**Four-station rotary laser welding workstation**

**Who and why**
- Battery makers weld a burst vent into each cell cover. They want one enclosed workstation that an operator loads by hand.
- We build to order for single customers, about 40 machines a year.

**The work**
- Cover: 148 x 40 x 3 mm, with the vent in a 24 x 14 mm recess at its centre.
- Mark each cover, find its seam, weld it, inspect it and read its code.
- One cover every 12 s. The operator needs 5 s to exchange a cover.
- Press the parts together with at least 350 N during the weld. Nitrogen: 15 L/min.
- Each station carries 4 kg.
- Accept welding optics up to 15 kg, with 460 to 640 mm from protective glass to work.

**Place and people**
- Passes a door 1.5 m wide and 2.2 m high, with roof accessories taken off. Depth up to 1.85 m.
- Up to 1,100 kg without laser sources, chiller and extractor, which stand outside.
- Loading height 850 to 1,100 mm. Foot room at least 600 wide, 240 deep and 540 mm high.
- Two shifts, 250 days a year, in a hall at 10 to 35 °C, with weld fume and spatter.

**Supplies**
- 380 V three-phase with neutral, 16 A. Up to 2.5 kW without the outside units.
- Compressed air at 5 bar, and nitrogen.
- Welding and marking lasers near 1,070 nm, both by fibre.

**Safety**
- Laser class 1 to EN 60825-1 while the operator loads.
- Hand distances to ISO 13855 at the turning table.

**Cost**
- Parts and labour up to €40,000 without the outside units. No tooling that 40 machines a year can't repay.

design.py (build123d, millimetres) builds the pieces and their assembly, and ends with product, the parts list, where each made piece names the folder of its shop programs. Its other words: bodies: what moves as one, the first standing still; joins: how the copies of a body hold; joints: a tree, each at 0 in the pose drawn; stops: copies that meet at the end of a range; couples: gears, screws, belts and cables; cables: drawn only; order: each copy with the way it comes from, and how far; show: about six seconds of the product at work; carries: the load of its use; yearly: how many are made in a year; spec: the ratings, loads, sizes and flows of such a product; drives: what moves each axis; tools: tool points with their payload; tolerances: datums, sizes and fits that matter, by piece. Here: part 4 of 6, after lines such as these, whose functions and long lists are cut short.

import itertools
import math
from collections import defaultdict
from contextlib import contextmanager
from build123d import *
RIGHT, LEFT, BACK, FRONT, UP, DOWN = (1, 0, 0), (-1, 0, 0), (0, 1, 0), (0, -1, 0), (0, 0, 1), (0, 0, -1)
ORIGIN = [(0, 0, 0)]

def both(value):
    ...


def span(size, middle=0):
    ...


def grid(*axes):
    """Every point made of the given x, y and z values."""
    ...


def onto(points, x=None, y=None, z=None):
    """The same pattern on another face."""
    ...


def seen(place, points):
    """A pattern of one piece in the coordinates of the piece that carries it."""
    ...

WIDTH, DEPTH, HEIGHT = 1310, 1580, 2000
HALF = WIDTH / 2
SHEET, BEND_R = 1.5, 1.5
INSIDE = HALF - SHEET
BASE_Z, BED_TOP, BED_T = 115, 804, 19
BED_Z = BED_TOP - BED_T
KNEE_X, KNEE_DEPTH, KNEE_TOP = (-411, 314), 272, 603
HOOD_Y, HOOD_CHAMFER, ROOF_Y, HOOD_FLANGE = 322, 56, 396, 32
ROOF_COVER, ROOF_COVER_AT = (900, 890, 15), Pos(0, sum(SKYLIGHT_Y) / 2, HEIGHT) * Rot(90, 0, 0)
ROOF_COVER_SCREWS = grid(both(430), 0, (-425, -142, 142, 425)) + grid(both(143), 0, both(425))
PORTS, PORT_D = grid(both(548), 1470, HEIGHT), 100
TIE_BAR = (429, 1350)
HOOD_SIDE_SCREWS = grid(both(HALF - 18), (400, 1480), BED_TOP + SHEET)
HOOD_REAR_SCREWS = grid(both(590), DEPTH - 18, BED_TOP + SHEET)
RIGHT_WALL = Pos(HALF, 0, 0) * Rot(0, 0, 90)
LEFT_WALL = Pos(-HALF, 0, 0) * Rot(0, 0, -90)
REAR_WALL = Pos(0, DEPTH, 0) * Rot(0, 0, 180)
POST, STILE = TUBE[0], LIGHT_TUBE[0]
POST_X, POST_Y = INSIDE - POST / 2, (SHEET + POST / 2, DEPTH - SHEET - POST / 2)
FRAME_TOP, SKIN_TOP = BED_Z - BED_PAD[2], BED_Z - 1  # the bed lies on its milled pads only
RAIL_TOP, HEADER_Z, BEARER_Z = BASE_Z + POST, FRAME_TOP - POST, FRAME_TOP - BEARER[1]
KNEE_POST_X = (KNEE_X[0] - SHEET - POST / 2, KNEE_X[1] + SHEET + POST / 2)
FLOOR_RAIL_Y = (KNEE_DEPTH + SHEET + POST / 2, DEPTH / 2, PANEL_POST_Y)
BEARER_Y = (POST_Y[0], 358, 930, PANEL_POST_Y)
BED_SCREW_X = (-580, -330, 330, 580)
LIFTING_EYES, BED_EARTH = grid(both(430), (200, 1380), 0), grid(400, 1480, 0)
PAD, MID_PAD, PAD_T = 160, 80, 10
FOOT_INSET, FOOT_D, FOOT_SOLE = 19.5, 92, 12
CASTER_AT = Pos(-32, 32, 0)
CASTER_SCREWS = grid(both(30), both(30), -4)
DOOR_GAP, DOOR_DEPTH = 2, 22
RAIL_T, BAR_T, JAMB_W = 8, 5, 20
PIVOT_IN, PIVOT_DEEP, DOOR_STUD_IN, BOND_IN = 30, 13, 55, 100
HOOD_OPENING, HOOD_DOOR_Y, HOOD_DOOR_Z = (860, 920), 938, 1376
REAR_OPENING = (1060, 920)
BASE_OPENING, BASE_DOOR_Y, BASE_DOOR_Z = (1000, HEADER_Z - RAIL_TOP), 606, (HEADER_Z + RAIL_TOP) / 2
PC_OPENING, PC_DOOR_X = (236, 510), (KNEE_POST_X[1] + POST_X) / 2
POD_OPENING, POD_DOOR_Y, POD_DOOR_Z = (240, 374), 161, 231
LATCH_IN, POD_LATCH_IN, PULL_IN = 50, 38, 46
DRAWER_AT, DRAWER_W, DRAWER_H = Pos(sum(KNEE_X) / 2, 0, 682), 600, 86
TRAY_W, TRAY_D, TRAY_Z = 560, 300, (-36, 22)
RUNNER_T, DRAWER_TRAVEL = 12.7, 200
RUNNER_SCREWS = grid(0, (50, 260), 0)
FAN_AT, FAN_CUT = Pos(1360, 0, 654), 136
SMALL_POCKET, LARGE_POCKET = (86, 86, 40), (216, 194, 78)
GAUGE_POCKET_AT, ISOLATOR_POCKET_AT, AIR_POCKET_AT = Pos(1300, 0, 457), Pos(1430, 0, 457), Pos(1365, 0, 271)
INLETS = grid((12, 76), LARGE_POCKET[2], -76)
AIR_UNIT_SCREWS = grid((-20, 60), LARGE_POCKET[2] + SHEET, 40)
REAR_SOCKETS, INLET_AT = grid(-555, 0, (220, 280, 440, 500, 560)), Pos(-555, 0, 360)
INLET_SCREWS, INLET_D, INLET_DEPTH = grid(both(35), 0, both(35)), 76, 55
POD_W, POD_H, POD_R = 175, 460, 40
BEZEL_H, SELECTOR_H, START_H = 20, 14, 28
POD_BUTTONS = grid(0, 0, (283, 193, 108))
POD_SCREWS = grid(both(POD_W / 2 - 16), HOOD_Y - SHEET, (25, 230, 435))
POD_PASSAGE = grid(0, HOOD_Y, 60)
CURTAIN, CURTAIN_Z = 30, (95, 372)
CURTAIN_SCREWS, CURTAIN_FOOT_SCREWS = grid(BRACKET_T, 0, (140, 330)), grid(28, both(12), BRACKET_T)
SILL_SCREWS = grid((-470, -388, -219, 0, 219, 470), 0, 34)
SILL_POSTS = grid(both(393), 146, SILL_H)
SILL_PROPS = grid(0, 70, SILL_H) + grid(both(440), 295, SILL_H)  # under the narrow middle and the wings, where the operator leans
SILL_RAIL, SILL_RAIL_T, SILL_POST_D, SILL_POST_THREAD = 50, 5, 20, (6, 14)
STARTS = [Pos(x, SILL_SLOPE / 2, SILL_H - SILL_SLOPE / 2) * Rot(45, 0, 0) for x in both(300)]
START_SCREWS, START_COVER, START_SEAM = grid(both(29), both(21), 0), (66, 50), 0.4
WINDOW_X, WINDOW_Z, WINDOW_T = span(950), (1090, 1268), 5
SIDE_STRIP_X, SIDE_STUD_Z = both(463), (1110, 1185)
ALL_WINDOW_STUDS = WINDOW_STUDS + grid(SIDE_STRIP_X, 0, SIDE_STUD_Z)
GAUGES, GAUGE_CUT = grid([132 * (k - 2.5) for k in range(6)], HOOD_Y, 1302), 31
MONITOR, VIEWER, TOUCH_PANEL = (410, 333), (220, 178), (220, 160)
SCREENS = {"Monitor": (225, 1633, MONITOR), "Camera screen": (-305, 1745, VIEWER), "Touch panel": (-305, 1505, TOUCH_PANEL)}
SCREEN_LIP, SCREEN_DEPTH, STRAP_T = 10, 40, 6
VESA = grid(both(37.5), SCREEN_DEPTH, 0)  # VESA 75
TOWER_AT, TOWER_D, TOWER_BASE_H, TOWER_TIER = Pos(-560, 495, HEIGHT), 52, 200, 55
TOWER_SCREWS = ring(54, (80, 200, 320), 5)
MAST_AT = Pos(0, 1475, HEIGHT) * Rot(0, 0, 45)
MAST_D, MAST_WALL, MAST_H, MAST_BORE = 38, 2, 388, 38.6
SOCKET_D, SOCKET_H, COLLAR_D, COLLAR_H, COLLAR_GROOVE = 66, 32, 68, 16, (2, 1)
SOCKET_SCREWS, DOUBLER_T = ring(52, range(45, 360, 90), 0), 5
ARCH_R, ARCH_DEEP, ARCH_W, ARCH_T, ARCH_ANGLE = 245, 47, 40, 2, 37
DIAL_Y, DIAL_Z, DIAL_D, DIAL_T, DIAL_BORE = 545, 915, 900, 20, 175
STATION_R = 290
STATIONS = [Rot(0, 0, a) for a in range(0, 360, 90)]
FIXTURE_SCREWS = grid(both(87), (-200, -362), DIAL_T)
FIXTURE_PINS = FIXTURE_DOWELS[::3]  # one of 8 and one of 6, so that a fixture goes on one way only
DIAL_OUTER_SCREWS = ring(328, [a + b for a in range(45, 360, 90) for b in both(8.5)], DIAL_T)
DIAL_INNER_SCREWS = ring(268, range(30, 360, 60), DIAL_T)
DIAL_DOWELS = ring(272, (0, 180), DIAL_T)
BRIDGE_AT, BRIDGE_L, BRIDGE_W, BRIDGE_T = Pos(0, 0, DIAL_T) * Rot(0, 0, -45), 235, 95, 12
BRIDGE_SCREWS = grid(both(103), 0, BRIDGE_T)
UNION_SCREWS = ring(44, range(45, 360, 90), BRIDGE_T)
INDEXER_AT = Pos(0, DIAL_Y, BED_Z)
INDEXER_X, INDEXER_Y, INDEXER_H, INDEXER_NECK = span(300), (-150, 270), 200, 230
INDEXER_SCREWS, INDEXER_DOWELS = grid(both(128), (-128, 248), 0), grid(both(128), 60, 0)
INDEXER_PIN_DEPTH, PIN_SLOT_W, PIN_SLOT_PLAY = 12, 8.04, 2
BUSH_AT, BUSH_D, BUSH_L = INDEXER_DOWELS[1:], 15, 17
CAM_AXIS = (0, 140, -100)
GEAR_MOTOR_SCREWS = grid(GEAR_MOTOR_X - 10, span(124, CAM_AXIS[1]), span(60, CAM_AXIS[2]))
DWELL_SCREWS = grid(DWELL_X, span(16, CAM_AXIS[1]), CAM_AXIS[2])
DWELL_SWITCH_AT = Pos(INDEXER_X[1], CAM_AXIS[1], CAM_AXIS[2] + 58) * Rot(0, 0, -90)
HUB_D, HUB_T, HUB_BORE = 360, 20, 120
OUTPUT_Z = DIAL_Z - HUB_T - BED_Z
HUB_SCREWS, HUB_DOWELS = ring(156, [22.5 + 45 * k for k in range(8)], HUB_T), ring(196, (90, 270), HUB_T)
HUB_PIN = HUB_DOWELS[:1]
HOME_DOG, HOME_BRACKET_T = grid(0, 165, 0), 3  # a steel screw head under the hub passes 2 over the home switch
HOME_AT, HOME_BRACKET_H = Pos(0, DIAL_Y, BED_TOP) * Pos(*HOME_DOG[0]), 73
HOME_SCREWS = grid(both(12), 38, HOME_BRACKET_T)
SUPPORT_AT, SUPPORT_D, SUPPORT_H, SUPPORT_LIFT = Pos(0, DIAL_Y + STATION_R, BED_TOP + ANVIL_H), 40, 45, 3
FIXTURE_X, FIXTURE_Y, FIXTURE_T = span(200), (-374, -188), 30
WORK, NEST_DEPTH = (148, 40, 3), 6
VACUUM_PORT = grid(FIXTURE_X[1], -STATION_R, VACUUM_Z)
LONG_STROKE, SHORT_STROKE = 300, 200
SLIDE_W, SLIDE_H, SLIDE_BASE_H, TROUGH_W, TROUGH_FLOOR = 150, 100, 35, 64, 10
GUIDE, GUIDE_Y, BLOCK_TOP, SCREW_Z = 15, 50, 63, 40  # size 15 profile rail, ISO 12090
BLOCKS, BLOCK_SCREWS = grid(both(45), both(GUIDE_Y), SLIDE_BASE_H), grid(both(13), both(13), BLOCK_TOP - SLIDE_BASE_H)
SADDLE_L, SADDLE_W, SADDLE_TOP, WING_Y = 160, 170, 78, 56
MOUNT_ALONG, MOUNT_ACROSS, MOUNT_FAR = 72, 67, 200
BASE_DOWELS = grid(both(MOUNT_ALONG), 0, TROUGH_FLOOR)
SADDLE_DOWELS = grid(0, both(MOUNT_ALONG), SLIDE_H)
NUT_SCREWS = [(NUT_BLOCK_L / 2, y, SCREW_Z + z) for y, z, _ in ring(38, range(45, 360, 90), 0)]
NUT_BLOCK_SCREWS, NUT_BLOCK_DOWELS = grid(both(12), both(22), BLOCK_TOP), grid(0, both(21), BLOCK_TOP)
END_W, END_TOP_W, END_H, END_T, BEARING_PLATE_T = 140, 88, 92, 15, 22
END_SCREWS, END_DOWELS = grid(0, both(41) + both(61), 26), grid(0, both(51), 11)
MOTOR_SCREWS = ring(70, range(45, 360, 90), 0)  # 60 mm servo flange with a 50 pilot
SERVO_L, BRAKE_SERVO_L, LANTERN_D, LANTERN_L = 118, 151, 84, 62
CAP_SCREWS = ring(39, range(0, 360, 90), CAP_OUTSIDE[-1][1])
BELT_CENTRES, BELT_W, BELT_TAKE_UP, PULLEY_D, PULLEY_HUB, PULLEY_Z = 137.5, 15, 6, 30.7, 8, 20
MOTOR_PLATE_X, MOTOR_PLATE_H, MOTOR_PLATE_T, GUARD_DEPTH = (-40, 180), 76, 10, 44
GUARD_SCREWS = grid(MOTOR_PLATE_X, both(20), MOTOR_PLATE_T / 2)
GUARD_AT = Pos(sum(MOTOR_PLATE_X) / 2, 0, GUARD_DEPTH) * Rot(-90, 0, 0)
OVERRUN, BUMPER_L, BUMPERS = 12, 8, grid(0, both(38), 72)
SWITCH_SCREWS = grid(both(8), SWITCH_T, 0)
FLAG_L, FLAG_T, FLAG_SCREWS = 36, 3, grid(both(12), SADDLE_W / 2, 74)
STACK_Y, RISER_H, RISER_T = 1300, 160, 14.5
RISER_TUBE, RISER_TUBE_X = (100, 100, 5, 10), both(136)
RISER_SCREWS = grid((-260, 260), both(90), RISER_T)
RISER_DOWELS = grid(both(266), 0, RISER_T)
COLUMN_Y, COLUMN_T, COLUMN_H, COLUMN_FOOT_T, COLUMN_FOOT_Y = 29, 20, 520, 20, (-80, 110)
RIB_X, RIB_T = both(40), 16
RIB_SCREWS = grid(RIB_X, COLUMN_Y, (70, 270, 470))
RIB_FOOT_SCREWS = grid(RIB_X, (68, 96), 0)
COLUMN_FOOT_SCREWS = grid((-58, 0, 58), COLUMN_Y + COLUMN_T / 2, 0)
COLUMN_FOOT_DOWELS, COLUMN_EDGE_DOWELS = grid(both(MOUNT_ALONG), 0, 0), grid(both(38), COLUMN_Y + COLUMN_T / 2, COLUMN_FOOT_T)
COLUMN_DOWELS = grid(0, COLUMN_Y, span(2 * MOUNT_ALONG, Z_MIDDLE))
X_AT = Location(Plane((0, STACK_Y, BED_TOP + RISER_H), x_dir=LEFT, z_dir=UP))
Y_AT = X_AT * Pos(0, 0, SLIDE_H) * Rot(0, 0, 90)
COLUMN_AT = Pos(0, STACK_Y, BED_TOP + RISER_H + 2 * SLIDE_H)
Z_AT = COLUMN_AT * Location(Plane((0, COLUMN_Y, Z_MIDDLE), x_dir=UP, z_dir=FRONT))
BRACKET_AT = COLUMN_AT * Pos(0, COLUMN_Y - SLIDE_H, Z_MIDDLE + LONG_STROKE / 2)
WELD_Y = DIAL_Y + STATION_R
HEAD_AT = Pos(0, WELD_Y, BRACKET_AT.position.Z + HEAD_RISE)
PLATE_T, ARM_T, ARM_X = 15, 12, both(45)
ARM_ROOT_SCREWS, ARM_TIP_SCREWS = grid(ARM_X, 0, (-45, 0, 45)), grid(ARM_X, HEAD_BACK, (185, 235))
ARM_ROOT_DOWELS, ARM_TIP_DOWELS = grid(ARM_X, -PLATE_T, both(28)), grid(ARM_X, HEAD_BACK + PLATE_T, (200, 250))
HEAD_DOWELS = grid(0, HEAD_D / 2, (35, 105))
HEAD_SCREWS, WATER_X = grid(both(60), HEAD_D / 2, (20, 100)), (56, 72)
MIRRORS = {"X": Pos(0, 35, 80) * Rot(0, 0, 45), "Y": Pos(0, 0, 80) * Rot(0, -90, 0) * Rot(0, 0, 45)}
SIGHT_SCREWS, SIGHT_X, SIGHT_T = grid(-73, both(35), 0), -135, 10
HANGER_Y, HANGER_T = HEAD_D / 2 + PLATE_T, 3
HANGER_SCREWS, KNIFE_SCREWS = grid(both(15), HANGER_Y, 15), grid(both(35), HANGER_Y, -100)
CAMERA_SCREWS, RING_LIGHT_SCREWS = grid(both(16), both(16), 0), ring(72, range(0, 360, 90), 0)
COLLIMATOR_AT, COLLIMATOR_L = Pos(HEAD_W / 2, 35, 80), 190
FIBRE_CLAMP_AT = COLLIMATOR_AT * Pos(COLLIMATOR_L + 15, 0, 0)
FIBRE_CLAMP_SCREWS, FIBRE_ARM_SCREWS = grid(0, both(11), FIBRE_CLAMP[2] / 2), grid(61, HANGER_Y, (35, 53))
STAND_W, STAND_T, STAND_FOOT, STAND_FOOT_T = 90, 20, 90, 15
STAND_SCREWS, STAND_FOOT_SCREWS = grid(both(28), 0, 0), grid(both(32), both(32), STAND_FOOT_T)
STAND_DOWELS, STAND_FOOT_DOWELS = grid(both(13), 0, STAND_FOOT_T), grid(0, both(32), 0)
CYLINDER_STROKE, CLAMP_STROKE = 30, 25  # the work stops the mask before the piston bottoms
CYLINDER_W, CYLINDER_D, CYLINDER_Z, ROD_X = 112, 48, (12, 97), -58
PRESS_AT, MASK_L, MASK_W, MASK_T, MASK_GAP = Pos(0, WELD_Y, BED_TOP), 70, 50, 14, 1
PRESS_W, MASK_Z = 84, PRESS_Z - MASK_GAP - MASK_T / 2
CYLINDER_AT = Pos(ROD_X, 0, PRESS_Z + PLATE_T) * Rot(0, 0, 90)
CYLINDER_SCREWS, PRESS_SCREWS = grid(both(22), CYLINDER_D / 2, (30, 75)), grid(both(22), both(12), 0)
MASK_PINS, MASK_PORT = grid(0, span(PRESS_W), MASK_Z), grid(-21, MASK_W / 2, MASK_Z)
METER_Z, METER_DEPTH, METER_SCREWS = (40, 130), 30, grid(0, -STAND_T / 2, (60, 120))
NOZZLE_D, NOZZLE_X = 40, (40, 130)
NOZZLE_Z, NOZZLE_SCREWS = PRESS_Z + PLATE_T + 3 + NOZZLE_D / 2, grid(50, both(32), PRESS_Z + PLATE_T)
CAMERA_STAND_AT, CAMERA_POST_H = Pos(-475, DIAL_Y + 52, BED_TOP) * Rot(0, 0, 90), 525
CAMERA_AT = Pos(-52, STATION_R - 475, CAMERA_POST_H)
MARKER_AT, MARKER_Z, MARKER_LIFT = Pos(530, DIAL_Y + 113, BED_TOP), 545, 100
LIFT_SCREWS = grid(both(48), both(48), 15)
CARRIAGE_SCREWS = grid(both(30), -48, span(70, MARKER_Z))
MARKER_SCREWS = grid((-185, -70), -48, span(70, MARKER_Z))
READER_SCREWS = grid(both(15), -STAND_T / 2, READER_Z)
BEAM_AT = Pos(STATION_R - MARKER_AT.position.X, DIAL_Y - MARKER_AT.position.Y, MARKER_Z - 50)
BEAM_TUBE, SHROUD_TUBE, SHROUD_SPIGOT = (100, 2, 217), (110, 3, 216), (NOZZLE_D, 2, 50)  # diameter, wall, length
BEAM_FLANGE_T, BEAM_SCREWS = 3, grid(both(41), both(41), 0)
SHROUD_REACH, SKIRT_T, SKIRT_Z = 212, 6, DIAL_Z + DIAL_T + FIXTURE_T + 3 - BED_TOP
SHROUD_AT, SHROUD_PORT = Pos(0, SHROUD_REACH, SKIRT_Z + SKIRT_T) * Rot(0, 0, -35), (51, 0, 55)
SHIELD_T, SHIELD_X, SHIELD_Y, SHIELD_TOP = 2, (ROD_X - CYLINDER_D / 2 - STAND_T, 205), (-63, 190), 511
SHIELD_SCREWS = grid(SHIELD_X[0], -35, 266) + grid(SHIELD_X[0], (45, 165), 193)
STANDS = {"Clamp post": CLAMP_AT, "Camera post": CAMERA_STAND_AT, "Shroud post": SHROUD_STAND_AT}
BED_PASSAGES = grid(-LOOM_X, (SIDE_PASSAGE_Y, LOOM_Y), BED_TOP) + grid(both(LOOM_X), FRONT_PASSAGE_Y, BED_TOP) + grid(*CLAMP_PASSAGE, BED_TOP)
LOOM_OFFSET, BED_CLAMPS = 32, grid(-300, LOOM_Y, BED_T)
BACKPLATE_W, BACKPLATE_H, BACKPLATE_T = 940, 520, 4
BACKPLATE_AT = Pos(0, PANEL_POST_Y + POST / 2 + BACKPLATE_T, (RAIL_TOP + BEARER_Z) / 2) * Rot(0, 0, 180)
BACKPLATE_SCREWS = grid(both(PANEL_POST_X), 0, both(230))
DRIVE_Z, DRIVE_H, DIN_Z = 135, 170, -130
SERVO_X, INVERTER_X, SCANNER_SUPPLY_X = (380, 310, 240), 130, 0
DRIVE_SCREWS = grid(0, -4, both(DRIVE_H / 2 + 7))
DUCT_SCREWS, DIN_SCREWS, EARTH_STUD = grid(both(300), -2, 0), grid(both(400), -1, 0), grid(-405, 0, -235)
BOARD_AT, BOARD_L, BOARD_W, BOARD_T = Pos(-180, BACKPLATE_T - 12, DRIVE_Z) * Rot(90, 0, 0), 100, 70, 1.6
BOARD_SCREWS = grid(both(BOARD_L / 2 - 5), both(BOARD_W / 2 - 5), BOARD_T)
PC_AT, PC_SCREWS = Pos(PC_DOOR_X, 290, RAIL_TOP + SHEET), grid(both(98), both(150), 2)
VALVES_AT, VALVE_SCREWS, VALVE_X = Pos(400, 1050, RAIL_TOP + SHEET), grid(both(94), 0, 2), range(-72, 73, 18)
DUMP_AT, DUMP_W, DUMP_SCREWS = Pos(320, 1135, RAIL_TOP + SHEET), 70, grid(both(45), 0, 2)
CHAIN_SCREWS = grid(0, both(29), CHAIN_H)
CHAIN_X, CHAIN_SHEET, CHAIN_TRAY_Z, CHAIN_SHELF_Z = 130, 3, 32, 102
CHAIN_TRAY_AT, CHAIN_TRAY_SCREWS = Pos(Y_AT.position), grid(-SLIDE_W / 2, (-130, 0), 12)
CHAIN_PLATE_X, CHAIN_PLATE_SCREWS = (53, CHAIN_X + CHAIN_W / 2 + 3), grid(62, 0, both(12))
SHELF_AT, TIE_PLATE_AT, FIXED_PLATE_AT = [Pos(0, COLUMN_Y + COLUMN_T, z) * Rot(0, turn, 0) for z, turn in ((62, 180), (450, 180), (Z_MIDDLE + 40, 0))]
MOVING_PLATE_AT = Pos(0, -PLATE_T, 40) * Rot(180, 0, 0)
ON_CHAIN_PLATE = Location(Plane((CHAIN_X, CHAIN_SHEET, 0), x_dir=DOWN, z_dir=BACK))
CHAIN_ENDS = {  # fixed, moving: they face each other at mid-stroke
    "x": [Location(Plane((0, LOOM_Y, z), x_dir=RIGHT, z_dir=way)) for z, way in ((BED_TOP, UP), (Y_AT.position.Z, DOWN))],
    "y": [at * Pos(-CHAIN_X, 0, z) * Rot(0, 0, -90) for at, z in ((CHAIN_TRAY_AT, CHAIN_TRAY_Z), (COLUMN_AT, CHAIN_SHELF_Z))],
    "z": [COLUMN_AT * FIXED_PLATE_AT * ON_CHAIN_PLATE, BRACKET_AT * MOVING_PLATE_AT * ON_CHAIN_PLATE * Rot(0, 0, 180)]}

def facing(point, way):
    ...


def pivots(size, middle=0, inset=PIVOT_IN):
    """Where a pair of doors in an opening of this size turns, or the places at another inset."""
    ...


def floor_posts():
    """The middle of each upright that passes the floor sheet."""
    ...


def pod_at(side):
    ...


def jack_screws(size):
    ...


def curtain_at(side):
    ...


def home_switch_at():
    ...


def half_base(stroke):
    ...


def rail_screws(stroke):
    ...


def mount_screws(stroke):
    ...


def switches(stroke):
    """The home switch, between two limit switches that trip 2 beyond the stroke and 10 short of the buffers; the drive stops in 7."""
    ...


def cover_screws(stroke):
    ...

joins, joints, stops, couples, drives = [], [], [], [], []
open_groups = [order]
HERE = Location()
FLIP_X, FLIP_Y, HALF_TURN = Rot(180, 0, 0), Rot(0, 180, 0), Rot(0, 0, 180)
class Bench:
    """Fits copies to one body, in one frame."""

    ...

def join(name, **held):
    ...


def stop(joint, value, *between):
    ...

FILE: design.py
def weld_base():
    """Tubes are MIG welded in a jig; the sheets are stitch welded to them from inside. Gives the rails of each opening."""
    base, posts = Bench(), floor_posts()
    low, high = BASE_Z + POST / 2, FRAME_TOP - POST / 2

    def stand(piece, k, bottom, top, way=UP, **held):
        return base.put(piece, Pos(*posts[piece][k], (bottom + top) / 2), way, **held)

    middle = base.put("Floor rail", Pos(0, FLOOR_RAIL_Y[1], low))
    sides = [base.put("Side rail", Pos(s * POST_X, DEPTH / 2, low) * Rot(0, 0, 90), weld=middle) for s in both(1)]
    knee_back, panel_rail = [base.put("Floor rail", Pos(0, y, low), weld=sides) for y in FLOOR_RAIL_Y[::2]]
    corners = [stand("Corner post", k, BASE_Z, FRAME_TOP, weld=sides[k // 2]) for k in range(4)]
    rear = base.put("Rear rail", Pos(0, POST_Y[1], low), BACK, weld=corners[1::2])
    knee_rails = [base.put("Knee rail", Pos(x, (FLOOR_RAIL_Y[0] + POST_Y[0]) / 2, low), weld=knee_back) for x in KNEE_POST_X]
    knees = [stand("Knee post", k, BASE_Z, BEARER_Z, weld=knee_rails[k]) for k in range(2)]
    base.put("Front rail", Pos((KNEE_POST_X[0] - POST_X) / 2, POST_Y[0], low), FRONT, weld=[corners[0], knees[0]])
    for k, pad in enumerate(corner_pads()):
        base.put("Corner pad", pad, DOWN, 50, weld=corners[k])
    for k, x in enumerate(both(POST_X)):
        base.put("Middle pad", Pos(x, DEPTH / 2, BASE_Z - PAD_T), DOWN, 50, weld=sides[k])
    base.put("Floor sheet", Pos(0, 0, RAIL_TOP), UP, 700, weld=[middle, knee_back, panel_rail])
    pc_rails = [base.put("PC door rail", Pos(PC_DOOR_X, POST_Y[0], z) * turn, FRONT, weld=[corners[2], knees[1]])
                for z, turn in ((low, HERE), (low + POST + PC_OPENING[1], FLIP_X))]
    liner = base.put("Knee liner", Pos(0, 0, BASE_Z), FRONT, 300, weld=[*knees, knee_back])
    roof = base.put("Knee roof", Pos(0, 0, KNEE_TOP), UP, 200, weld=liner)
    base.put("Drawer guide", DRAWER_AT, UP, 200, weld=roof)
    stand("PC door strike", 0, RAIL_TOP, RAIL_TOP + PC_OPENING[1], FRONT, weld=pc_rails)
    jambs = [stand("Side post", k, RAIL_TOP, HEADER_Z, weld=sides[k]) for k in range(2)]
    panels = [stand("Panel post", k, RAIL_TOP, BEARER_Z, weld=panel_rail) for k in range(2)]
    strikes = [base.put("Base strike", at * Pos(0, DOOR_DEPTH + STILE / 2, 0), weld=rail) for at, rail in zip(BASE_DOORS.values(), [*sides, rear])]
    headers = [base.put("Side rail", Pos(s * POST_X, DEPTH / 2, high) * Rot(0, 0, 90) * FLIP_X,
                        weld=[*corners[2 * k:2 * k + 2], jambs[k], strikes[k]]) for k, s in enumerate(both(1))]
    rear_header = base.put("Rear rail", Pos(0, POST_Y[1], high) * FLIP_X, weld=[*corners[1::2], strikes[2]])
    rails = {**dict(zip(BASE_DOORS, zip([*sides, rear], [*headers, rear_header]))), "pc": pc_rails}
    for (side, at), hands in zip(BASE_DOORS.items(), ([1], [-1], both(1))):
        for hand in hands:
            Bench(at).put("Base stile", Pos(hand * (BASE_OPENING[0] + BAR_T + 2) / 2, SHEET + JAMB_W / 2, 0), FRONT, weld=rails[side])
    for y, ends in zip(BEARER_Y, (corners[::2] + knees, headers, headers, headers + panels)):
        bearer = base.put("Bed bearer", Pos(0, y, (BEARER_Z + FRAME_TOP) / 2), weld=ends)
        base.many("Bed pad", grid(BED_SCREW_X, y, FRAME_TOP), UP, weld=bearer)
    base.many("Bed pad", grid(BED_SCREW_X[1:3], POST_Y[1], FRAME_TOP), UP, weld=rear_header)
    base.put("Front skin", HERE, FRONT, weld=corners[::2] + knees)
    base.put("Rear skin", REAR_WALL, BACK, weld=corners[1::2])
    base.put("Left skin", LEFT_WALL, LEFT, weld=corners[:2])
    wall = Bench(RIGHT_WALL)
    with wall.group("right wall", FRONT, 150):
        skin = wall.put("Right skin", HERE, BACK, weld=corners[2:])
        for piece, at in (("Gauge pocket", GAUGE_POCKET_AT), ("Isolator pocket", ISOLATOR_POCKET_AT), ("Air pocket", AIR_POCKET_AT)):
            wall.put(piece, at, BACK, weld=skin)
    return rails


def corner_pads():
    x, inset = INSIDE - PAD / 2, SHEET + PAD / 2
    return [Pos(x, y, BASE_Z - PAD_T) * Rot(0, 0, turn) for (x, y), turn in zip(grid(both(x), (inset, DEPTH - inset)), (-90, 180, 0, 90))]


def fit_feet():
    base, under = Bench(), BASE_Z - PAD_T
    for pad, swivel in zip(corner_pads(), (0, 0, 180, 180)):
        caster = base.at(Pos((pad * CASTER_AT).position) * Rot(0, 0, swivel))
        caster.step([caster.copy("Caster fork"), caster.copy("Caster wheel")], RIGHT, 150)
        caster.screws("M8x16", CASTER_SCREWS, DOWN)
    stems = [seen(pad, grid(PAD / 2 - FOOT_INSET, FOOT_INSET - PAD / 2, 0))[0] for pad in corner_pads()] + grid(both(POST_X), DEPTH / 2, under)
    for k, (x, y, _) in enumerate(stems):
        foot = base.at(Pos(x, y, 0))
        with foot.group(f"foot {k + 1}", DOWN, 40):
            foot.step([foot.copy("Levelling foot"), foot.copy("Foot sole")], UP, 40)
            foot.put("Foot nut", Pos(0, 0, under - 8))


def fit_gauge(panel, into):
    case = panel.copy("Gauge case")
    panel.step([case, panel.copy("Gauge display")], FRONT, 80)
    join(case, snap=into)


def fit_services():
    wall = Bench(RIGHT_WALL)
    wall.put("Filter fan", FAN_AT, FRONT, snap="Right skin-1")
    fit_gauge(wall.at(GAUGE_POCKET_AT * Pos(0, SMALL_POCKET[2], 0)), "Gauge pocket-1")
    isolator = wall.at(ISOLATOR_POCKET_AT * Pos(0, SMALL_POCKET[2], 0) * Rot(90, 0, 90))
    isolator.step([isolator.copy("Isolator plate"), isolator.copy("Isolator handle")], UP, 80)
    isolator.put("Isolator switch", Pos(0, 0, -SHEET), DOWN, 30)
    air = wall.at(AIR_POCKET_AT)
    air.put("Air unit", Pos(0, LARGE_POCKET[2], 0), FRONT)
    air.screws("M5x10", AIR_UNIT_SCREWS, BACK)
    air.many("Bulkhead fitting", INLETS, FRONT, 100)
    air.many("Bulkhead nut", onto(INLETS, y=LARGE_POCKET[2] + SHEET), BACK, 20)
    rear = Bench(REAR_WALL)
    for piece, point in zip(("Interlock socket", "Network socket", "Interlock socket", "Laser socket", "Laser socket"), REAR_SOCKETS):
        rear.many(piece, [point], FRONT)
    rear.put("Mains inlet", INLET_AT, FRONT)
    rear.at(INLET_AT).screws("M4x12", INLET_SCREWS, FRONT, 5, "Button")
    for piece, points in (("Socket nut", REAR_SOCKETS), ("Nut M4", seen(INLET_AT, INLET_SCREWS))):
        rear.via((None, 80, None), (-480, None, None), (None, None, BED_TOP + 50)).many(piece, onto(points, y=SHEET), BACK, 15)
    for piece, at, screws in (("Industrial PC", PC_AT, PC_SCREWS), ("Dump valve", DUMP_AT, DUMP_SCREWS), ("Valve manifold", VALVES_AT, VALVE_SCREWS)):
        Bench().via((None, sum(BEARER_Y[1:3]) / 2, None), (None, None, BED_TOP)).put(piece, at, UP, 20)
        Bench(at).many("Tapping screw", screws, UP, 15)


def fit_backplate():
    panel = Bench(BACKPLATE_AT)
    for post, points in (("Panel post-2", BACKPLATE_SCREWS[:2]), ("Panel post-1", BACKPLATE_SCREWS[2:])):
        panel.many("Rivet nut", onto(points, y=BACKPLATE_T), FRONT, 15, crimp=post)
    with panel.via((None, None, 650)).group("electrics", FRONT, 20):
        plate = panel.put("Backplate", HERE, FRONT)
        panel.many("Standoff", onto(seen(BOARD_AT, BOARD_SCREWS), y=BOARD_AT.position.Y), BACK, press=plate)
        panel.many("Earth stud", onto(EARTH_STUD, y=BACKPLATE_T), FRONT, press=plate)
        for piece, x in (*[("Servo drive", x) for x in SERVO_X], ("Inverter", INVERTER_X), ("Scanner supply", SCANNER_SUPPLY_X)):
            panel.put(piece, Pos(x, 0, DRIVE_Z), FRONT)
            panel.at(Pos(x, 0, DRIVE_Z)).screws("M4x8", DRIVE_SCREWS, FRONT)
        panel.put("Brake board", BOARD_AT, FRONT)
        panel.at(BOARD_AT).screws("M3x8", BOARD_SCREWS, UP)
        panel.put("Wiring duct", HERE, FRONT)
        panel.screws("M4x6", DUCT_SCREWS, FRONT, head="Button")
        fit_earth(panel, EARTH_STUD[0], FRONT, "Nut M6")
        rail = panel.put("DIN rail", Pos(0, 0, DIN_Z), FRONT)
        panel.screws("M4x6", onto(DIN_SCREWS, z=DIN_Z), FRONT, head="Button")
        for piece, x in RAIL_UNITS:
            panel.put(piece, Pos(x, 0, DIN_Z), RIGHT, 560 - x, clamp=rail)
    panel.many("Flange screw", BACKPLATE_SCREWS, FRONT, 20)
    rear, (point, _) = Bench(BASE_DOORS["rear"]), base_bonds(BASE_OPENING, 2, -1)
    rear.many("Rivet nut", [point], UP, 15, crimp="Rear rail-1")
    fit_earth(rear.at(Pos(*point) * Rot(0, 0, -90)), (0, 0, 0), UP, "Flange screw")


def fit_drawer():
    cabinet = Bench(DRAWER_AT)
    drawer = cabinet.joint("drawer", "slide", (0, 0, 0), FRONT, range=[0, DRAWER_TRAVEL])
    runners = [turn * Pos(-TRAY_W / 2 - RUNNER_T, 0, 0) for turn in (HERE, FLIP_Y)]
    from_above = [(None, TRAY_D / 2, None), (None, None, 150)]
    for at, outward in zip(runners, (LEFT, RIGHT)):
        pair = [cabinet.copy("Runner channel", at), drawer.copy("Runner bar", at)]
        cabinet.step(pair, FRONT, 320)
        cabinet.via(*from_above).screws("M4x6", seen(at, RUNNER_SCREWS), outward, SHEET, "Button")
    for value in (0, DRAWER_TRAVEL):
        stop("drawer", value, *pair[::-1])
    with drawer.group("drawer", FRONT, 320):
        tray = drawer.put("Drawer tray")
        front = drawer.put("Drawer front", HERE, FRONT, weld=tray)
    for at, inward in zip(runners, (RIGHT, LEFT)):
        drawer.via(*from_above).screws("M4x8", seen(at, RUNNER_SCREWS), inward, RUNNER_T + SHEET, "Button")
    drawer.put("Flush pull", Rot(0, 90, 0), FRONT, snap=front)
    drawer.put("Keyboard", Pos(0, 130, TRAY_Z[0] + SHEET), UP, 150, rests=tray)


def fit_switch(bench, at):
    bench.at(at).put("Proximity switch", HERE, BACK, 20)
    bench.at(at).screws("M3x10", SWITCH_SCREWS, BACK, -4)


def fit_bed():
    bed, indexer = Bench(Pos(0, 0, BED_Z)), Bench(INDEXER_AT)
    dial = indexer.joint("dial", "hinge", (0, 0, 30), UP)
    cam = indexer.joint("camshaft", "hinge", CAM_AXIS, RIGHT)
    with bed.group("bed", UP, 520):
        plate = bed.put("Bed")
        indexer.put("Slotted bush", Pos(*BUSH_AT[0]) * Pos(0, 0, BED_T), UP, BUSH_L + 5, press=plate)  # its flats lie along the line of the two pins
        bed.put("Anvil", Pos(0, WELD_Y, BED_T))
        bed.screws("M10x35", grid(0, WELD_Y, 0), DOWN)
        bed.many("Sill post", onto(SILL_POSTS + SILL_PROPS, z=BED_T), UP)
        bed.screws("M6x30", onto(SILL_POSTS + SILL_PROPS, z=0), DOWN)
        fit_earth(bed.at(Pos(*BED_EARTH[0]) * HALF_TURN), (0, 0, 0), DOWN, "Flange screw")
        with indexer.group("indexer", DOWN, 150):
            housing, turret, shaft = indexer.copy("Indexer housing"), dial.copy("Indexer turret"), cam.copy("Indexer camshaft")
            inner = [indexer.copy("Turret bearing", Pos(0, 0, z)) for z in (-14, 35)] + [indexer.copy("Turret seal", Pos(0, 0, 64))]
            for x, way in zip(INDEXER_X, (RIGHT, LEFT)):
                end = facing((x, *CAM_AXIS[1:]), way)
                inner += [indexer.copy("Cam seal", end * Pos(0, 0, 1)), indexer.copy("Cam bearing", end * Pos(0, 0, 23))]
            indexer.step([housing, turret, shaft, *inner], UP, 100)
            motor, wheel = indexer.copy("Gear motor"), cam.copy("Worm wheel")
            indexer.step([motor, wheel], LEFT, 130)
            indexer.screws("M8x20", GEAR_MOTOR_SCREWS, LEFT, head="Hex")  # for a spanner behind the worm box
            fit_switch(indexer, DWELL_SWITCH_AT)
            cam.put("Dwell cam", HERE, RIGHT)
            cam.screws("M5x12", DWELL_SCREWS, RIGHT, 3)
            indexer.pins("8x24", INDEXER_DOWELS, UP, INDEXER_PIN_DEPTH, housing)
        indexer.screws("M12x35", INDEXER_SCREWS, UP, BED_T)
    bed.put("Sill rail", Pos(0, SHEET, BED_T))
    under_rail = grid(BED_SCREW_X[1:3], BEARER_Y[0], BED_T)
    bed.screws("M8x35", under_rail, UP, SILL_RAIL_T)
    bed.screws("M8x30", [p for p in grid(BED_SCREW_X, BEARER_Y, BED_T) if p not in under_rail], UP)
    Bench().many("Bed grommet", BED_PASSAGES, UP, snap=plate)
    # One turn of the cam gives one step in 270 degrees and a dwell in 90: the ratio is their mean
    couples.append({"follows": "camshaft", "drive": "dial", "ratio": 4, "between": [shaft, turret], "unit": True})
    drives.append({"joint": "dial", "by": [motor, wheel], "rated": 80, "peak": 120, "speed": 90, "brake": True})

    anvil = Bench(SUPPORT_AT)
    support = anvil.joint("support", "slide", (0, 0, SUPPORT_H - 5), UP, range=[0, SUPPORT_LIFT])
    barrel, plunger = anvil.copy("Support body"), support.copy("Support plunger")
    anvil.step([barrel, plunger], UP, 20)
    stop("support", 0, plunger, barrel)
    stop("support", SUPPORT_LIFT, plunger, "Dial-1")
    drives.append({"joint": "support", "by": [barrel, plunger], "rated": 10, "peak": 10, "speed": 30, "brake": True})
    home = Bench(HOME_AT)
    home.put("Home bracket")
    home.screws("M4x12", HOME_SCREWS, UP)
    fit_switch(home, home_switch_at())
    fit_stand("Camera post")

    dial.pins("8x24", onto(HUB_PIN, z=OUTPUT_Z), UP, INDEXER_PIN_DEPTH, turret)
    hub = dial.at(Pos(0, 0, OUTPUT_Z))
    with hub.group("hub"):
        hub_plate = hub.put("Dial hub")
        hub.screws("M8x16", HOME_DOG, DOWN)
    hub.screws("M8x25", HUB_SCREWS, UP, -9)
    hub.dowels("8x24", DIAL_DOWELS, UP, 12, hub_plate)
    table = hub.at(Pos(0, 0, HUB_T))
    disc = table.put("Dial")
    table.screws("M10x25", DIAL_OUTER_SCREWS, UP, -11)
    table.screws("M8x25", DIAL_INNER_SCREWS, UP, -9)
    bridge = table.at(BRIDGE_AT)
    with bridge.group("union", UP, 120):  # its hoses are plugged in first, and fed down the post as it is lowered
        bridge.step([table.on("frame").copy("Union body", Pos(0, 0, DIAL_T)), bridge.copy("Union rotor")], UP, 120)
        bridge.put("Union bridge")
        bridge.screws("M5x16", UNION_SCREWS, UP, -6)
    bridge.screws("M6x16", BRIDGE_SCREWS, UP, -7)
    for station in STATIONS[1:3]:  # the front and left stations stand bare
        nest = table.at(station)
        nest.dowels("8x24", FIXTURE_PINS, UP, 10, disc, "6x20")
        nest = nest.at(Pos(0, 0, DIAL_T))
        fixture = nest.put("Fixture")
        nest.screws("M6x40", onto(FIXTURE_SCREWS, z=FIXTURE_T), UP, -7)
        nest.many("Tube fitting", VACUUM_PORT, RIGHT, 10)
        nest.put("Cover plate", Pos(0, -STATION_R, FIXTURE_T - NEST_DEPTH), rests=fixture)


def fit_direct_drive(plate, rotor, screw, servo_name, turn):
    plate.put("Motor lantern", Rot(0, 0, -90), UP, 60)
    coupling = rotor.put("Coupling", Pos(0, 0, 12), UP, 60, clamp=screw)
    flange = Pos(0, 0, LANTERN_L) * Rot(0, 0, turn)
    case, shaft = plate.copy(f"{servo_name} case", flange), rotor.copy(f"{servo_name} rotor", flange)
    plate.step([case, shaft], UP, 40)
    join(coupling, clamp=shaft)
    plate.at(flange).screws("M5x80", MOTOR_SCREWS, UP, 8)
    return [case, shaft]


def fit_belt_drive(plate, rotor, screw, servo_name):
    plate.put("Motor plate", HERE, UP, 50)
    plate.screws("M5x20", MOTOR_SCREWS, UP, MOTOR_PLATE_T)
    motor = plate.at(Pos(BELT_CENTRES, 0, 0))
    spindle = motor.joint("y motor", "hinge", (0, 0, -5), UP)
    case, shaft = motor.copy(f"{servo_name} case", FLIP_X), spindle.copy(f"{servo_name} rotor", FLIP_X)
    motor.step([case, shaft], DOWN, 35)
    motor.screws("M5x25", MOTOR_SCREWS, DOWN, 8)
    for piece, lift in (("Washer M5", 0), ("Nut M5", 1)):
        motor.many(piece, onto(MOTOR_SCREWS, z=MOTOR_PLATE_T + lift), UP, 15)
    driven = rotor.put("Screw pulley", Pos(0, 0, PULLEY_Z), UP, 30, clamp=screw)
    driver = spindle.put("Motor pulley", Pos(0, 0, PULLEY_Z), UP, 30, clamp=shaft)
    belt = plate.copy("Toothed belt")
    open_groups[-1].append({"put": [belt], "in_place": "wound"})
    couples.append({"follows": spindle.body, "drive": rotor.body, "between": [driver, driven], "belt": belt})
    plate.put("Belt guard", GUARD_AT, UP, 50)
    for points, way in ((GUARD_SCREWS[:2], LEFT), (GUARD_SCREWS[2:], RIGHT)):
        plate.screws("M4x8", points, way, SHEET, "Button")
    return [case, shaft]


def fit_slide(base, axis, stroke, lead, servo_name, offset, force, speed):
    """Builds one ball screw slide on the bench's body, with its saddle `offset` from mid-stroke."""
    half, length, name = half_base(stroke), "Long" if stroke == LONG_STROKE else "Short", axis.lower()
    travel = span(stroke + 2 * OVERRUN, -offset)
    carriage = base.joint(name, "slide", (offset, 0, SCREW_Z), RIGHT, range=list(travel)).at(Pos(offset, 0, 0))
    rotor = base.joint(f"{name} screw", "hinge", (half + 12, 0, SCREW_Z), RIGHT)
    along = lambda x: Location(Plane((x, 0, SCREW_Z), x_dir=BACK, z_dir=RIGHT))

    with base.group(f"{name} base", UP, 60):
        trough = base.put(f"{length} slide base")
        for x, way in ((-half, LEFT), (half, RIGHT)):
            base.dowels("6x20", onto(END_DOWELS, x=x), way, 10, trough)
        base.put("End plate", Pos(-half, 0, 0) * HALF_TURN, LEFT)
        base.screws("M6x25", onto(END_SCREWS, x=-half - END_T), LEFT, -7)
        far_stop, _ = base.many("Bumper", onto(BUMPERS, x=-half), RIGHT, 15)
    base.screws("M6x40", mount_screws(stroke), UP, -7)
    for y in both(GUIDE_Y):
        base.put(f"{length} rail", Pos(0, y, SLIDE_BASE_H))
    base.screws("M4x20", grid(rail_screws(stroke), both(GUIDE_Y), SLIDE_BASE_H + GUIDE), UP, -5)
    for at in switches(stroke):
        fit_switch(base, at)
    for at in BLOCKS:
        carriage.put("Guide block", Pos(*at), RIGHT, half - offset + 90)
    with base.group(f"{name} ball screw", RIGHT, 2 * half + 20):
        screw, ball = rotor.copy(f"{axis} ball screw", along(0)), carriage.copy(f"{axis} ball nut")
        base.step([screw, ball], UP, 50)
        nut_block = carriage.put("Nut block", HERE, LEFT, half + offset + 40)
        carriage.screws("M5x20", NUT_SCREWS, RIGHT, 10)
        floating, far_inner = base.copy("End bearing outer", along(-half - 8)), rotor.copy("End bearing inner", along(-half - 8))
        base.step([floating, far_inner], LEFT, 20)
    with base.group(f"{name} fixed bearing", RIGHT, 80):
        base.put("Bearing plate", Pos(half, 0, 0))
        near_stop, _ = base.many("Bumper", onto(BUMPERS, x=half), LEFT, 15)
        for x in (half + 4, half + 12):
            base.step([base.copy("Thrust bearing outer", along(x)), rotor.copy("Thrust bearing inner", along(x))], RIGHT, 30)
    join(far_inner, press=screw)
    base.screws("M6x30", onto(END_SCREWS, x=half + BEARING_PLATE_T), RIGHT, -7)
    rotor.put("Lock nut", along(half + 20), RIGHT, 40)
    plate = base.at(along(half + BEARING_PLATE_T))
    plate.put("Bearing cap", HERE, UP, 50)
    plate.screws("M4x16", CAP_SCREWS, UP)
    couples.append({"follows": rotor.body, "drive": name, "ratio": -360 / lead, "between": [screw, ball], "unit": True})
    if axis == "Y":
        motor = fit_belt_drive(plate, plate.on(rotor.body), screw, servo_name)
    else:
        motor = fit_direct_drive(plate, plate.on(rotor.body), screw, servo_name, -90 if axis == "Z" else 180)
    carriage.dowels("6x20", NUT_BLOCK_DOWELS, UP, 10, nut_block)
    saddle = carriage.put("Saddle")
    carriage.screws("M4x16", [p for at in BLOCKS for p in seen(Pos(*at), BLOCK_SCREWS)], UP, SADDLE_TOP - 3 - BLOCK_TOP)
    carriage.screws("M5x20", onto(NUT_BLOCK_SCREWS, z=SADDLE_TOP), UP, -6)
    carriage.put("Switch flag", HERE, BACK, 20)
    carriage.screws("M3x8", FLAG_SCREWS, BACK, FLAG_T)
    base.put(f"{length} slide cover", HERE, UP, 40)
    base.screws("M4x8", cover_screws(stroke), UP, head="Button")
    stop(name, travel[0], saddle, far_stop)
    stop(name, travel[1], saddle, near_stop)
    drives.append({"joint": name, "by": motor, "rated": force, "peak": 3 * force, "speed": speed, "brake": servo_name == "Brake servo"})
    carriage.dowels("6x20", SADDLE_DOWELS, UP, 11, saddle)


def fit_camera(plate):
    plate.put("Camera", Pos(0, 0, SIGHT_T), UP, 50)
    plate.screws("M3x12", CAMERA_SCREWS, DOWN, -4)
    plate.put("Ring light", HERE, DOWN, 50)
    plate.screws("M4x20", RING_LIGHT_SCREWS, UP, SIGHT_T)


def fit_slides_and_head():
    riser = Bench(Pos(0, STACK_Y, BED_TOP))
    riser.dowels("8x24", onto(RISER_DOWELS, z=0), UP, 13, "Bed-1")
    with riser.group("riser"):
        foot = riser.put("Riser foot")
        legs = [riser.put("Riser leg", Pos(x, 0, RISER_H / 2), weld=foot) for x in RISER_TUBE_X]
        top = riser.put("Riser top", Pos(0, 0, RISER_H), weld=legs)
    riser.screws("M8x30", RISER_SCREWS, UP)
    Bench(X_AT).dowels("6x20", onto(BASE_DOWELS, z=0), UP, 11, top)
    # 1.27 N m at 90% gives 700 N on a lead of 10, and 1400 N on a lead of 5.
    fit_slide(Bench(X_AT), "X", LONG_STROKE, 10, "Servo", 0, 700, 250)
    fit_slide(Bench(Y_AT, "x"), "Y", SHORT_STROKE, 10, "Servo", 0, 700, 250)
    column = Bench(COLUMN_AT, "y")
    with column.group("column"):
        plate = column.put("Column plate")
        for x in RIB_X:
            column.put("Column rib", Pos(x, 0, 0), BACK)
        column.screws("M8x25", RIB_SCREWS, FRONT, -9)
        column.dowels("8x24", COLUMN_EDGE_DOWELS, DOWN, 12, plate)
        column.put("Column foot", HERE, DOWN)
        column.screws("M8x25", COLUMN_FOOT_SCREWS + RIB_FOOT_SCREWS, DOWN, -9)
    column.screws("M6x25", grid(both(MOUNT_ALONG), both(MOUNT_ACROSS), COLUMN_FOOT_T), UP, -7)
    column.dowels("6x20", COLUMN_DOWELS, FRONT, 11, plate)
    fit_slide(Bench(Z_AT, "y"), "Z", LONG_STROKE, 5, "Brake servo", LONG_STROKE / 2, 1400, 100)

    bracket, head = Bench(BRACKET_AT, "z"), Bench(HEAD_AT, "z")
    with bracket.group("head bracket", FRONT):
        bracket.put("Bracket back")
        for k, x in enumerate(ARM_X, 1):
            with bracket.group(f"arm {k}", FRONT):
                arm = bracket.put("Bracket arm", Pos(x, 0, 0))
                bracket.dowels("6x20", onto(ARM_ROOT_DOWELS[:2], x=x), BACK, 10, arm)
                bracket.dowels("6x20", onto(ARM_TIP_DOWELS[:2], x=x), FRONT, 10, arm)
        bracket.screws("M6x20", ARM_ROOT_SCREWS, BACK, -7)
        head.put("Head plate", HERE, FRONT)
        bracket.screws("M6x20", ARM_TIP_SCREWS, FRONT, -7)
    bracket.screws("M6x20", grid(both(MOUNT_ALONG), -PLATE_T, both(MOUNT_ACROSS)), FRONT, -7)
    with head.group("scan head", FRONT):
        housing, mirrors = head.copy("Scan head"), []
        for axis, at in MIRRORS.items():
            mirror = head.at(at).joint(f"{axis.lower()} mirror", "hinge", (0, 0, 30), UP, range=[-10, 10])
            mirrors.append(mirror.copy("Scan mirror"))
            drives.append({"joint": mirror.body, "by": [housing, mirrors[-1]], "rated": 0.05, "peak": 0.25, "speed": 300})
        head.step([housing, *mirrors], UP, 50)
        head.pins("6x20", HEAD_DOWELS, BACK, 10, housing)  # the head comes with its pin holes: the lower pin locates, the upper one clocks in a slot
        head.put("Scan lens", HERE, DOWN, 20)
        head.many("Collimator", seen(COLLIMATOR_AT, ORIGIN), RIGHT, 20)
        head.put("Sight plate", HERE, DOWN)
        head.screws("M5x20", SIGHT_SCREWS, DOWN, SIGHT_T)
        fit_camera(head.at(Pos(SIGHT_X, 0, -SIGHT_T)))
    head.screws("M6x25", HEAD_SCREWS, BACK, PLATE_T)
    head.put("Knife hanger", HERE, DOWN, 150)
    head.screws("M5x12", HANGER_SCREWS, BACK, HANGER_T)
    head.put("Air knife", HERE, DOWN, 30)
    head.screws("M5x12", KNIFE_SCREWS, BACK, HANGER_T)
    head.put("Fibre arm", HERE, BACK, 80)
    head.screws("M5x16", FIBRE_ARM_SCREWS, BACK, HANGER_T)
    head.put("Fibre clamp", FIBRE_CLAMP_AT, UP, 40)
    head.at(FIBRE_CLAMP_AT).screws("M4x35", FIBRE_CLAMP_SCREWS, UP)

def fit_chains():
    tray, column, bracket = Bench(CHAIN_TRAY_AT, "x"), Bench(COLUMN_AT, "y"), Bench(BRACKET_AT, "z")
    tray.put("Chain tray", HERE, LEFT, 30)
    tray.screws("M5x12", CHAIN_TRAY_SCREWS, LEFT, CHAIN_SHEET)
    column.put("Chain shelf", HERE, LEFT, 30)
    column.at(SHELF_AT).screws("M4x12", CHAIN_PLATE_SCREWS, BACK, CHAIN_SHEET)
    for plate in (column.at(TIE_PLATE_AT), column.at(FIXED_PLATE_AT), bracket.at(MOVING_PLATE_AT)):
        plate.put("Chain plate", HERE, BACK, 30)
        plate.screws("M4x12", CHAIN_PLATE_SCREWS, BACK, CHAIN_SHEET)
    column.at(TIE_PLATE_AT * ON_CHAIN_PLATE).put("Loom clamp", HERE, UP, 12)
    Bench(Pos(0, 0, BED_Z)).put("Loom clamp", Pos(*BED_CLAMPS[0]), UP, 12)
    for axis, ends in CHAIN_ENDS.items():
        for end in map(Bench, ends, (CARRIER[axis], axis)):
            end.put("Chain end", HERE, UP, 30)
            end.screws("M4x35", CHAIN_SCREWS, UP)


def fit_stand(piece):
    stand = Bench(STANDS[piece])
    stand.dowels("8x24", STAND_FOOT_DOWELS, UP, 12, "Bed-1")
    with stand.group(piece.lower()):
        stand.dowels("6x20", STAND_DOWELS, DOWN, 10, stand.put(piece))
        stand.put("Stand foot", HERE, DOWN)
        stand.screws("M8x20", STAND_SCREWS, DOWN, -9)
    stand.screws("M8x30", STAND_FOOT_SCREWS, UP)
    return stand


def fit_clamp_stand():
    post = fit_stand("Clamp post")
    post.put("Flow meter", HERE, FRONT, 30)
    post.screws("M4x35", METER_SCREWS, FRONT, METER_DEPTH - 5)


def fit_stations():
    press = Bench(PRESS_AT)
    clamp = press.joint("clamp", "slide", CYLINDER_AT.position + (0, 0, CYLINDER_Z[0] + 10), DOWN, range=[0, CLAMP_STROKE])
    rock = round(math.degrees(math.asin(2 * MASK_GAP / MASK_L)), 2)
    rocker = clamp.joint("mask", "hinge", (0, 0, MASK_Z), BACK, range=list(both(rock)), holds_by="load")
    with press.group("clamp", RIGHT, 150):
        cylinder, piston = press.copy("Clamp cylinder", CYLINDER_AT), clamp.copy("Clamp piston", CYLINDER_AT)
        press.step([cylinder, piston], UP, 120)
        plate = clamp.put("Pressure plate", HERE, DOWN)
        clamp.at(CYLINDER_AT).screws("M6x16", PRESS_SCREWS, DOWN, PLATE_T - 7)
        with rocker.group("mask", DOWN):
            mask = rocker.put("Weld mask")
            rocker.many("Tube fitting", MASK_PORT, BACK, 10)
        for point, way in zip(MASK_PINS, (FRONT, BACK)):
            clamp.many("Dowel 6x24", [Vector(point) - Vector(way) * 24], way, 30, press=plate)
        with clamp.group("fume nozzle"):
            nozzle = clamp.put("Fume nozzle", weld=clamp.put("Nozzle tab"))
        clamp.screws("M5x12", NOZZLE_SCREWS, UP, 3)
        clamp.many("Hose cuff", grid(NOZZLE_X[1] - 25, 0, NOZZLE_Z), RIGHT, clamp=nozzle)
    press.at(CYLINDER_AT).screws("M6x30", CYLINDER_SCREWS, BACK, STAND_T)
    press.via((None, None, 20), (None, -280, None), (None, None, 1300)).put("Weld shield", HERE, LEFT, 8)  # over the heads of the cylinder's screws
    press.screws("M5x12", SHIELD_SCREWS, LEFT, SHIELD_T)
    stop("clamp", 0, piston, cylinder)
    stop("clamp", CLAMP_STROKE, mask, "Cover plate-2")
    # 5 bar on the full bore of 32 gives 400 N.
    drives.append({"joint": "clamp", "by": [cylinder, piston], "rated": 400, "peak": 400, "speed": 85})

    stand = Bench(CAMERA_STAND_AT)
    stand.put("Code reader", HERE, FRONT, 30)
    stand.screws("M4x35", READER_SCREWS, FRONT, 25)
    with stand.group("camera"):
        stand.put("Camera arm")
        fit_camera(stand.at(CAMERA_AT))
    stand.screws("M8x25", onto(STAND_SCREWS, z=CAMERA_POST_H), UP, SIGHT_T)

    stand = fit_stand("Shroud post")
    with stand.group("shroud"):
        shroud = stand.at(SHROUD_AT)
        barrel = shroud.put("Shroud tube", weld=stand.put("Shroud skirt"))
        spigot, = shroud.many("Shroud spigot", [SHROUD_PORT], RIGHT, weld=barrel)
    stand.screws("M8x20", onto(STAND_SCREWS, z=SKIRT_Z), UP, SKIRT_T)
    shroud.many("Hose cuff", [Vector(SHROUD_PORT) + (SHROUD_SPIGOT[2] - 25, 0, 0)], RIGHT, clamp=spigot)

    column = Bench(MARKER_AT)
    lift = column.joint("marker lift", "slide", (0, 0, MARKER_Z), UP, range=list(both(MARKER_LIFT)), holds_by=["Lift carriage-1", "Lift column-1"])
    wheel = column.joint("handwheel", "hinge", (0, 0, MARKER_Z + MARKER_LIFT + 60), UP)
    post, carriage, screw = column.copy("Lift column"), lift.copy("Lift carriage"), wheel.copy("Lift handwheel")
    column.step([post, carriage, screw], UP, 50)
    column.screws("M8x30", LIFT_SCREWS, UP)
    couples.append({"follows": "handwheel", "drive": "marker lift", "ratio": -360 / 4, "between": [screw, carriage], "unit": True})
    for value in both(MARKER_LIFT):
        stop("marker lift", value, carriage, post)
    lift.put("Marker plate", HERE, FRONT)
    lift.screws("M6x16", CARRIAGE_SCREWS, FRONT, PLATE_T - 7)
    with lift.group("marker head", UP, 150):
        lift.put("Marker head")
        beam = lift.at(BEAM_AT)
        with beam.group("beam tube", DOWN):
            beam.many("Beam tube", grid(0, 0, -BEAM_FLANGE_T), DOWN, weld=beam.put("Beam flange"))
        beam.screws("M4x12", BEAM_SCREWS, DOWN, BEAM_FLANGE_T)
    lift.screws("M6x25", MARKER_SCREWS, BACK)

    for side in both(1):
        curtain = Bench(curtain_at(side))
        curtain.put("Curtain bracket")
        curtain.screws("M6x16", CURTAIN_FOOT_SCREWS, UP)
        curtain.step([curtain.copy("Curtain bar"), *[curtain.copy("Curtain cap", Pos(0, 0, z)) for z in (CURTAIN_Z[0] - 12, CURTAIN_Z[1])]], LEFT, 40)
        curtain.screws("M5x12", CURTAIN_SCREWS, RIGHT)


def weld_door_frame(opening_at, size, rail, strike_piece, sheet, stiles):
    frame, y = Bench(opening_at), SHEET + STILE / 2
    rails = [frame.put(rail, turn * Pos(0, y, -(size[1] + RAIL_T) / 2), BACK, 40, weld=sheet) for turn in (HERE, FLIP_Y)]
    for x in span(size[0] + BAR_T + 2) if stiles else ():
        frame.put("Hood stile", Pos(x, SHEET + JAMB_W / 2, 0), BACK, 40, weld=[*rails, sheet])
    return frame.put(strike_piece, Pos(0 if stiles else 1 - size[0] / 2, DOOR_DEPTH + STILE / 2, 0), BACK, 40, weld=rails)


def by_side_door(x, y):
    """The way to a point in the hood through the nearer end of a side opening."""
    side = math.copysign(1, x)
    door_y = HOOD_DOOR_Y + math.copysign(HOOD_OPENING[0] / 2 - 30, y - HOOD_DOOR_Y)
    return Bench().via((side * (HALF - 55), door_y, None), (None, None, 1100), (side * (HALF + 50), None, None))


def hood_bonds(size, end):
    """The earth screws on the outer face of a hood door frame's upper or lower bar."""
    return grid(pivots(size, inset=BOND_IN), SHEET + STILE / 2, end * (size[1] / 2 + RAIL_T))


def fit_hood():
    hood, face = Bench(), Bench(Pos(0, HOOD_Y, 0))
    with hood.group("hood", UP, 1200):
        with hood.group("hood shell"):  # TIG welded along the corners and ground flush
            front = hood.put("Hood front")
            face.many("Window stud", ALL_WINDOW_STUDS, BACK, press=front)
            walls = [hood.put(f"Hood {side}", HERE, way, weld=front) for side, way in (("left", LEFT), ("right", RIGHT))]
            hood.put("Tie bar", Pos(0, *TIE_BAR), UP, 700, weld=walls)
            walls.append(hood.put("Hood rear", HERE, BACK, weld=walls))
            doubler = hood.put("Mast doubler", Pos(0, 0, HEIGHT - SHEET), weld=walls[2])
            with hood.group("roof"):
                roof = hood.put("Roof", Pos(0, 0, HEIGHT), weld=[front, *walls, doubler])
                hood.many("Clinch nut", seen(ROOF_COVER_AT, onto(ROOF_COVER_SCREWS, y=-SHEET)), DOWN, 10, press=roof)
            for (at, size, kind), wall in zip(HOOD_DOORS.values(), walls):
                weld_door_frame(at, size, f"{kind} door rail", "Hood strike", wall, True)
        for at, size, _ in HOOD_DOORS.values():
            Bench(at).via((None, 150, None), (None, None, -700)).screws("M4x8", hood_bonds(size, 1), UP, head="Button")
        Bench(HOOD_DOORS["rear"][0]).screws("M4x8", hood_bonds(REAR_OPENING, -1)[1:], DOWN, head="Button")
        face.put("Amber window", Pos(0, SHEET, 0), BACK, 30)
        for piece, x in (("Window strip", 0), *[("Side strip", x) for x in SIDE_STRIP_X]):
            face.put(piece, Pos(x, SHEET + WINDOW_T, 0), BACK, 30)
        face.many("Nut M4", onto(ALL_WINDOW_STUDS, y=2 * SHEET + WINDOW_T), BACK, 15)
        for x, _, z in GAUGES:
            fit_gauge(face.at(Pos(x, 0, z)), front)
        for piece, (x, z, size) in SCREENS.items():
            panel = face.at(Pos(x, 0, z))
            panel.put(piece, HERE, FRONT, 60)
            with panel.group(f"{piece.lower()} strap", BACK, 45):
                panel.put("Long strap" if size == MONITOR else "Short strap", HERE, BACK, 60)
                for k, point in enumerate(jack_screws(size), 1):
                    with panel.group(f"{piece.lower()} jack screw {k}", BACK, 55):
                        panel.screws("M5x50", onto([point], y=SHEET), BACK, 50, "Hex")
                        panel.put("Thin nut M5", facing(point, BACK), FRONT, 50)
            panel.screws("M4x12", VESA, BACK, STRAP_T)
        face.put("Work lamp", Pos(0, SHEET, 1385), BACK, 30, magnet=front)
        hood.many("Pod grommet", [p for side in both(1) for p in seen(pod_at(side), POD_PASSAGE)], FRONT, 20, snap=front)
        for piece, port in zip(("Port plug", "Port grommet"), PORTS):
            hood.put(piece, Pos(*port), UP, 20, snap=roof)
        tower = Bench(TOWER_AT)
        tiers = [tower.copy(piece, Pos(0, 0, TOWER_BASE_H + k * TOWER_TIER + lift))
                 for k, colour in enumerate(("Green", "Yellow", "Red")) for piece, lift in (("Tower ring", 0), (f"{colour} lamp", 4))]
        tower.step([tower.copy("Tower base"), *tiers], UP, 20)
        for point in TOWER_SCREWS:
            tower.via((3 * point[0], 3 * point[1], None), (None, None, 400)).screws("M4x12", [point], UP, head="Button")
        tower.many("Nut M4", onto(TOWER_SCREWS, z=-SHEET), DOWN, 10)
        mast = Bench(MAST_AT)
        mast.put("Mast socket")
        mast.screws("M6x16", SOCKET_SCREWS, DOWN, SHEET + DOUBLER_T)
    for x, y, z in HOOD_SIDE_SCREWS + HOOD_REAR_SCREWS:
        by_side_door(x, y).many("Flange screw", [(x, y, z)], UP, 21)
    pole = mast.at(Pos(0, (MAST_D - MAST_BORE) / 2, 0))  # the set screws press the tube to the far side of the bores
    with mast.group("mast"):
        centre = MAST_H - math.sqrt(ARCH_R ** 2 - (MAST_D / 2) ** 2)
        floor = pole.put("Arch floor", Pos(0, 0, centre), weld=pole.put("Mast tube"))
        for y in span(ARCH_W + ARCH_T):
            pole.put("Arch cheek", Pos(0, y, centre), weld=floor)
        mast.put("Mast collar", Pos(0, 0, SOCKET_H), DOWN)
        pole.many("Set screw", grid(0, MAST_D / 2 + 12, SOCKET_H + COLLAR_H / 2), BACK, 20)
    pole.many("Set screw", grid(0, MAST_D / 2 + 12, SOCKET_H / 2), BACK, 20)


def fit_control(panel, bezel, cap, height, grip=SHEET):
    panel.step([panel.copy(bezel), panel.copy(cap, Pos(0, 0, height))], UP, 30)
    panel.put("Contact block", Pos(0, 0, -grip), DOWN, 25)


def fit_pods_and_sill():
    for side, hand in zip(both(1), ("left", "right")):
        pod = Bench(pod_at(side))
        with pod.group(f"{hand} pod", UP, 500):
            with pod.group(f"{hand} pod shell"):
                cheeks = []
                for which, half in (("outer", side), ("inner", -side)):
                    with pod.group(f"{hand} {which} cheek", (half, 0, 0)):
                        cheeks.append(pod.put(f"{hand.title()} {which} cheek"))
                        pod.many("Clinch nut", [p for p in POD_SCREWS if p[0] * half > 0], FRONT, 10, press=cheeks[-1])
                    if which == "outer":
                        post = weld_door_frame(POD_DOORS[hand], POD_OPENING, "Pod door rail", "Pod strike", cheeks[0], False)
                        wrap = pod.put("Pod wrap", HERE, (-side, 0, 0), 200)
                join(wrap, weld=cheeks)
            top, middle, bottom = [pod.at(Pos(*p) * Rot(90, 0, 0)) for p in POD_BUTTONS]
            if side > 0:
                top.put("Stop guard", Rot(0, 0, 90), UP, 20)
                top.put("Stop button", Pos(0, 0, 3), UP, 70)
                top.put("Contact block", Pos(0, 0, -SHEET), DOWN, 25)
            else:
                fit_control(top, "Button bezel", "Yellow cap", BEZEL_H)
            fit_control(middle.at(Rot(0, 0, 135)), "Selector bezel", "Selector knob", SELECTOR_H)
            fit_control(bottom, "Button bezel", "Green cap", BEZEL_H)
            hang_door(f"{hand} pod door", POD_DOORS[hand], POD_OPENING, 1, 1, "Pod door", POD_LATCH_IN, post, cheeks[0],
                      [(None, 90, None), (0, None, None), (None, None, side * POD_H)])
        by_side_door(side, HOOD_Y).screws("M5x8", seen(pod.frame, POD_SCREWS), BACK, 2 * SHEET)
    sill = Bench(Pos(0, 0, BED_TOP))
    with sill.group("sill", UP, 130):
        sheet = sill.put("Sill")
        for at in STARTS:
            sill.at(at).put("Button plate", Pos(0, 0, -SHEET), DOWN, 20, weld=sheet)
        sill.put("Sill backer", HERE, DOWN, 20, glue=sheet)  # on acrylic transfer tape
        for at in STARTS:
            sill.at(at).put("Button cover", HERE, UP, 20)
            sill.at(at).screws("M3x6", START_SCREWS, UP, head="Button")
            fit_control(sill.at(at), "Start bezel", "Start cap", START_H, SHEET + 3)
    sill.screws("M4x8", SILL_SCREWS, FRONT, head="Button")
    sill.screws("M6x16", SILL_POSTS, UP, head="Button")
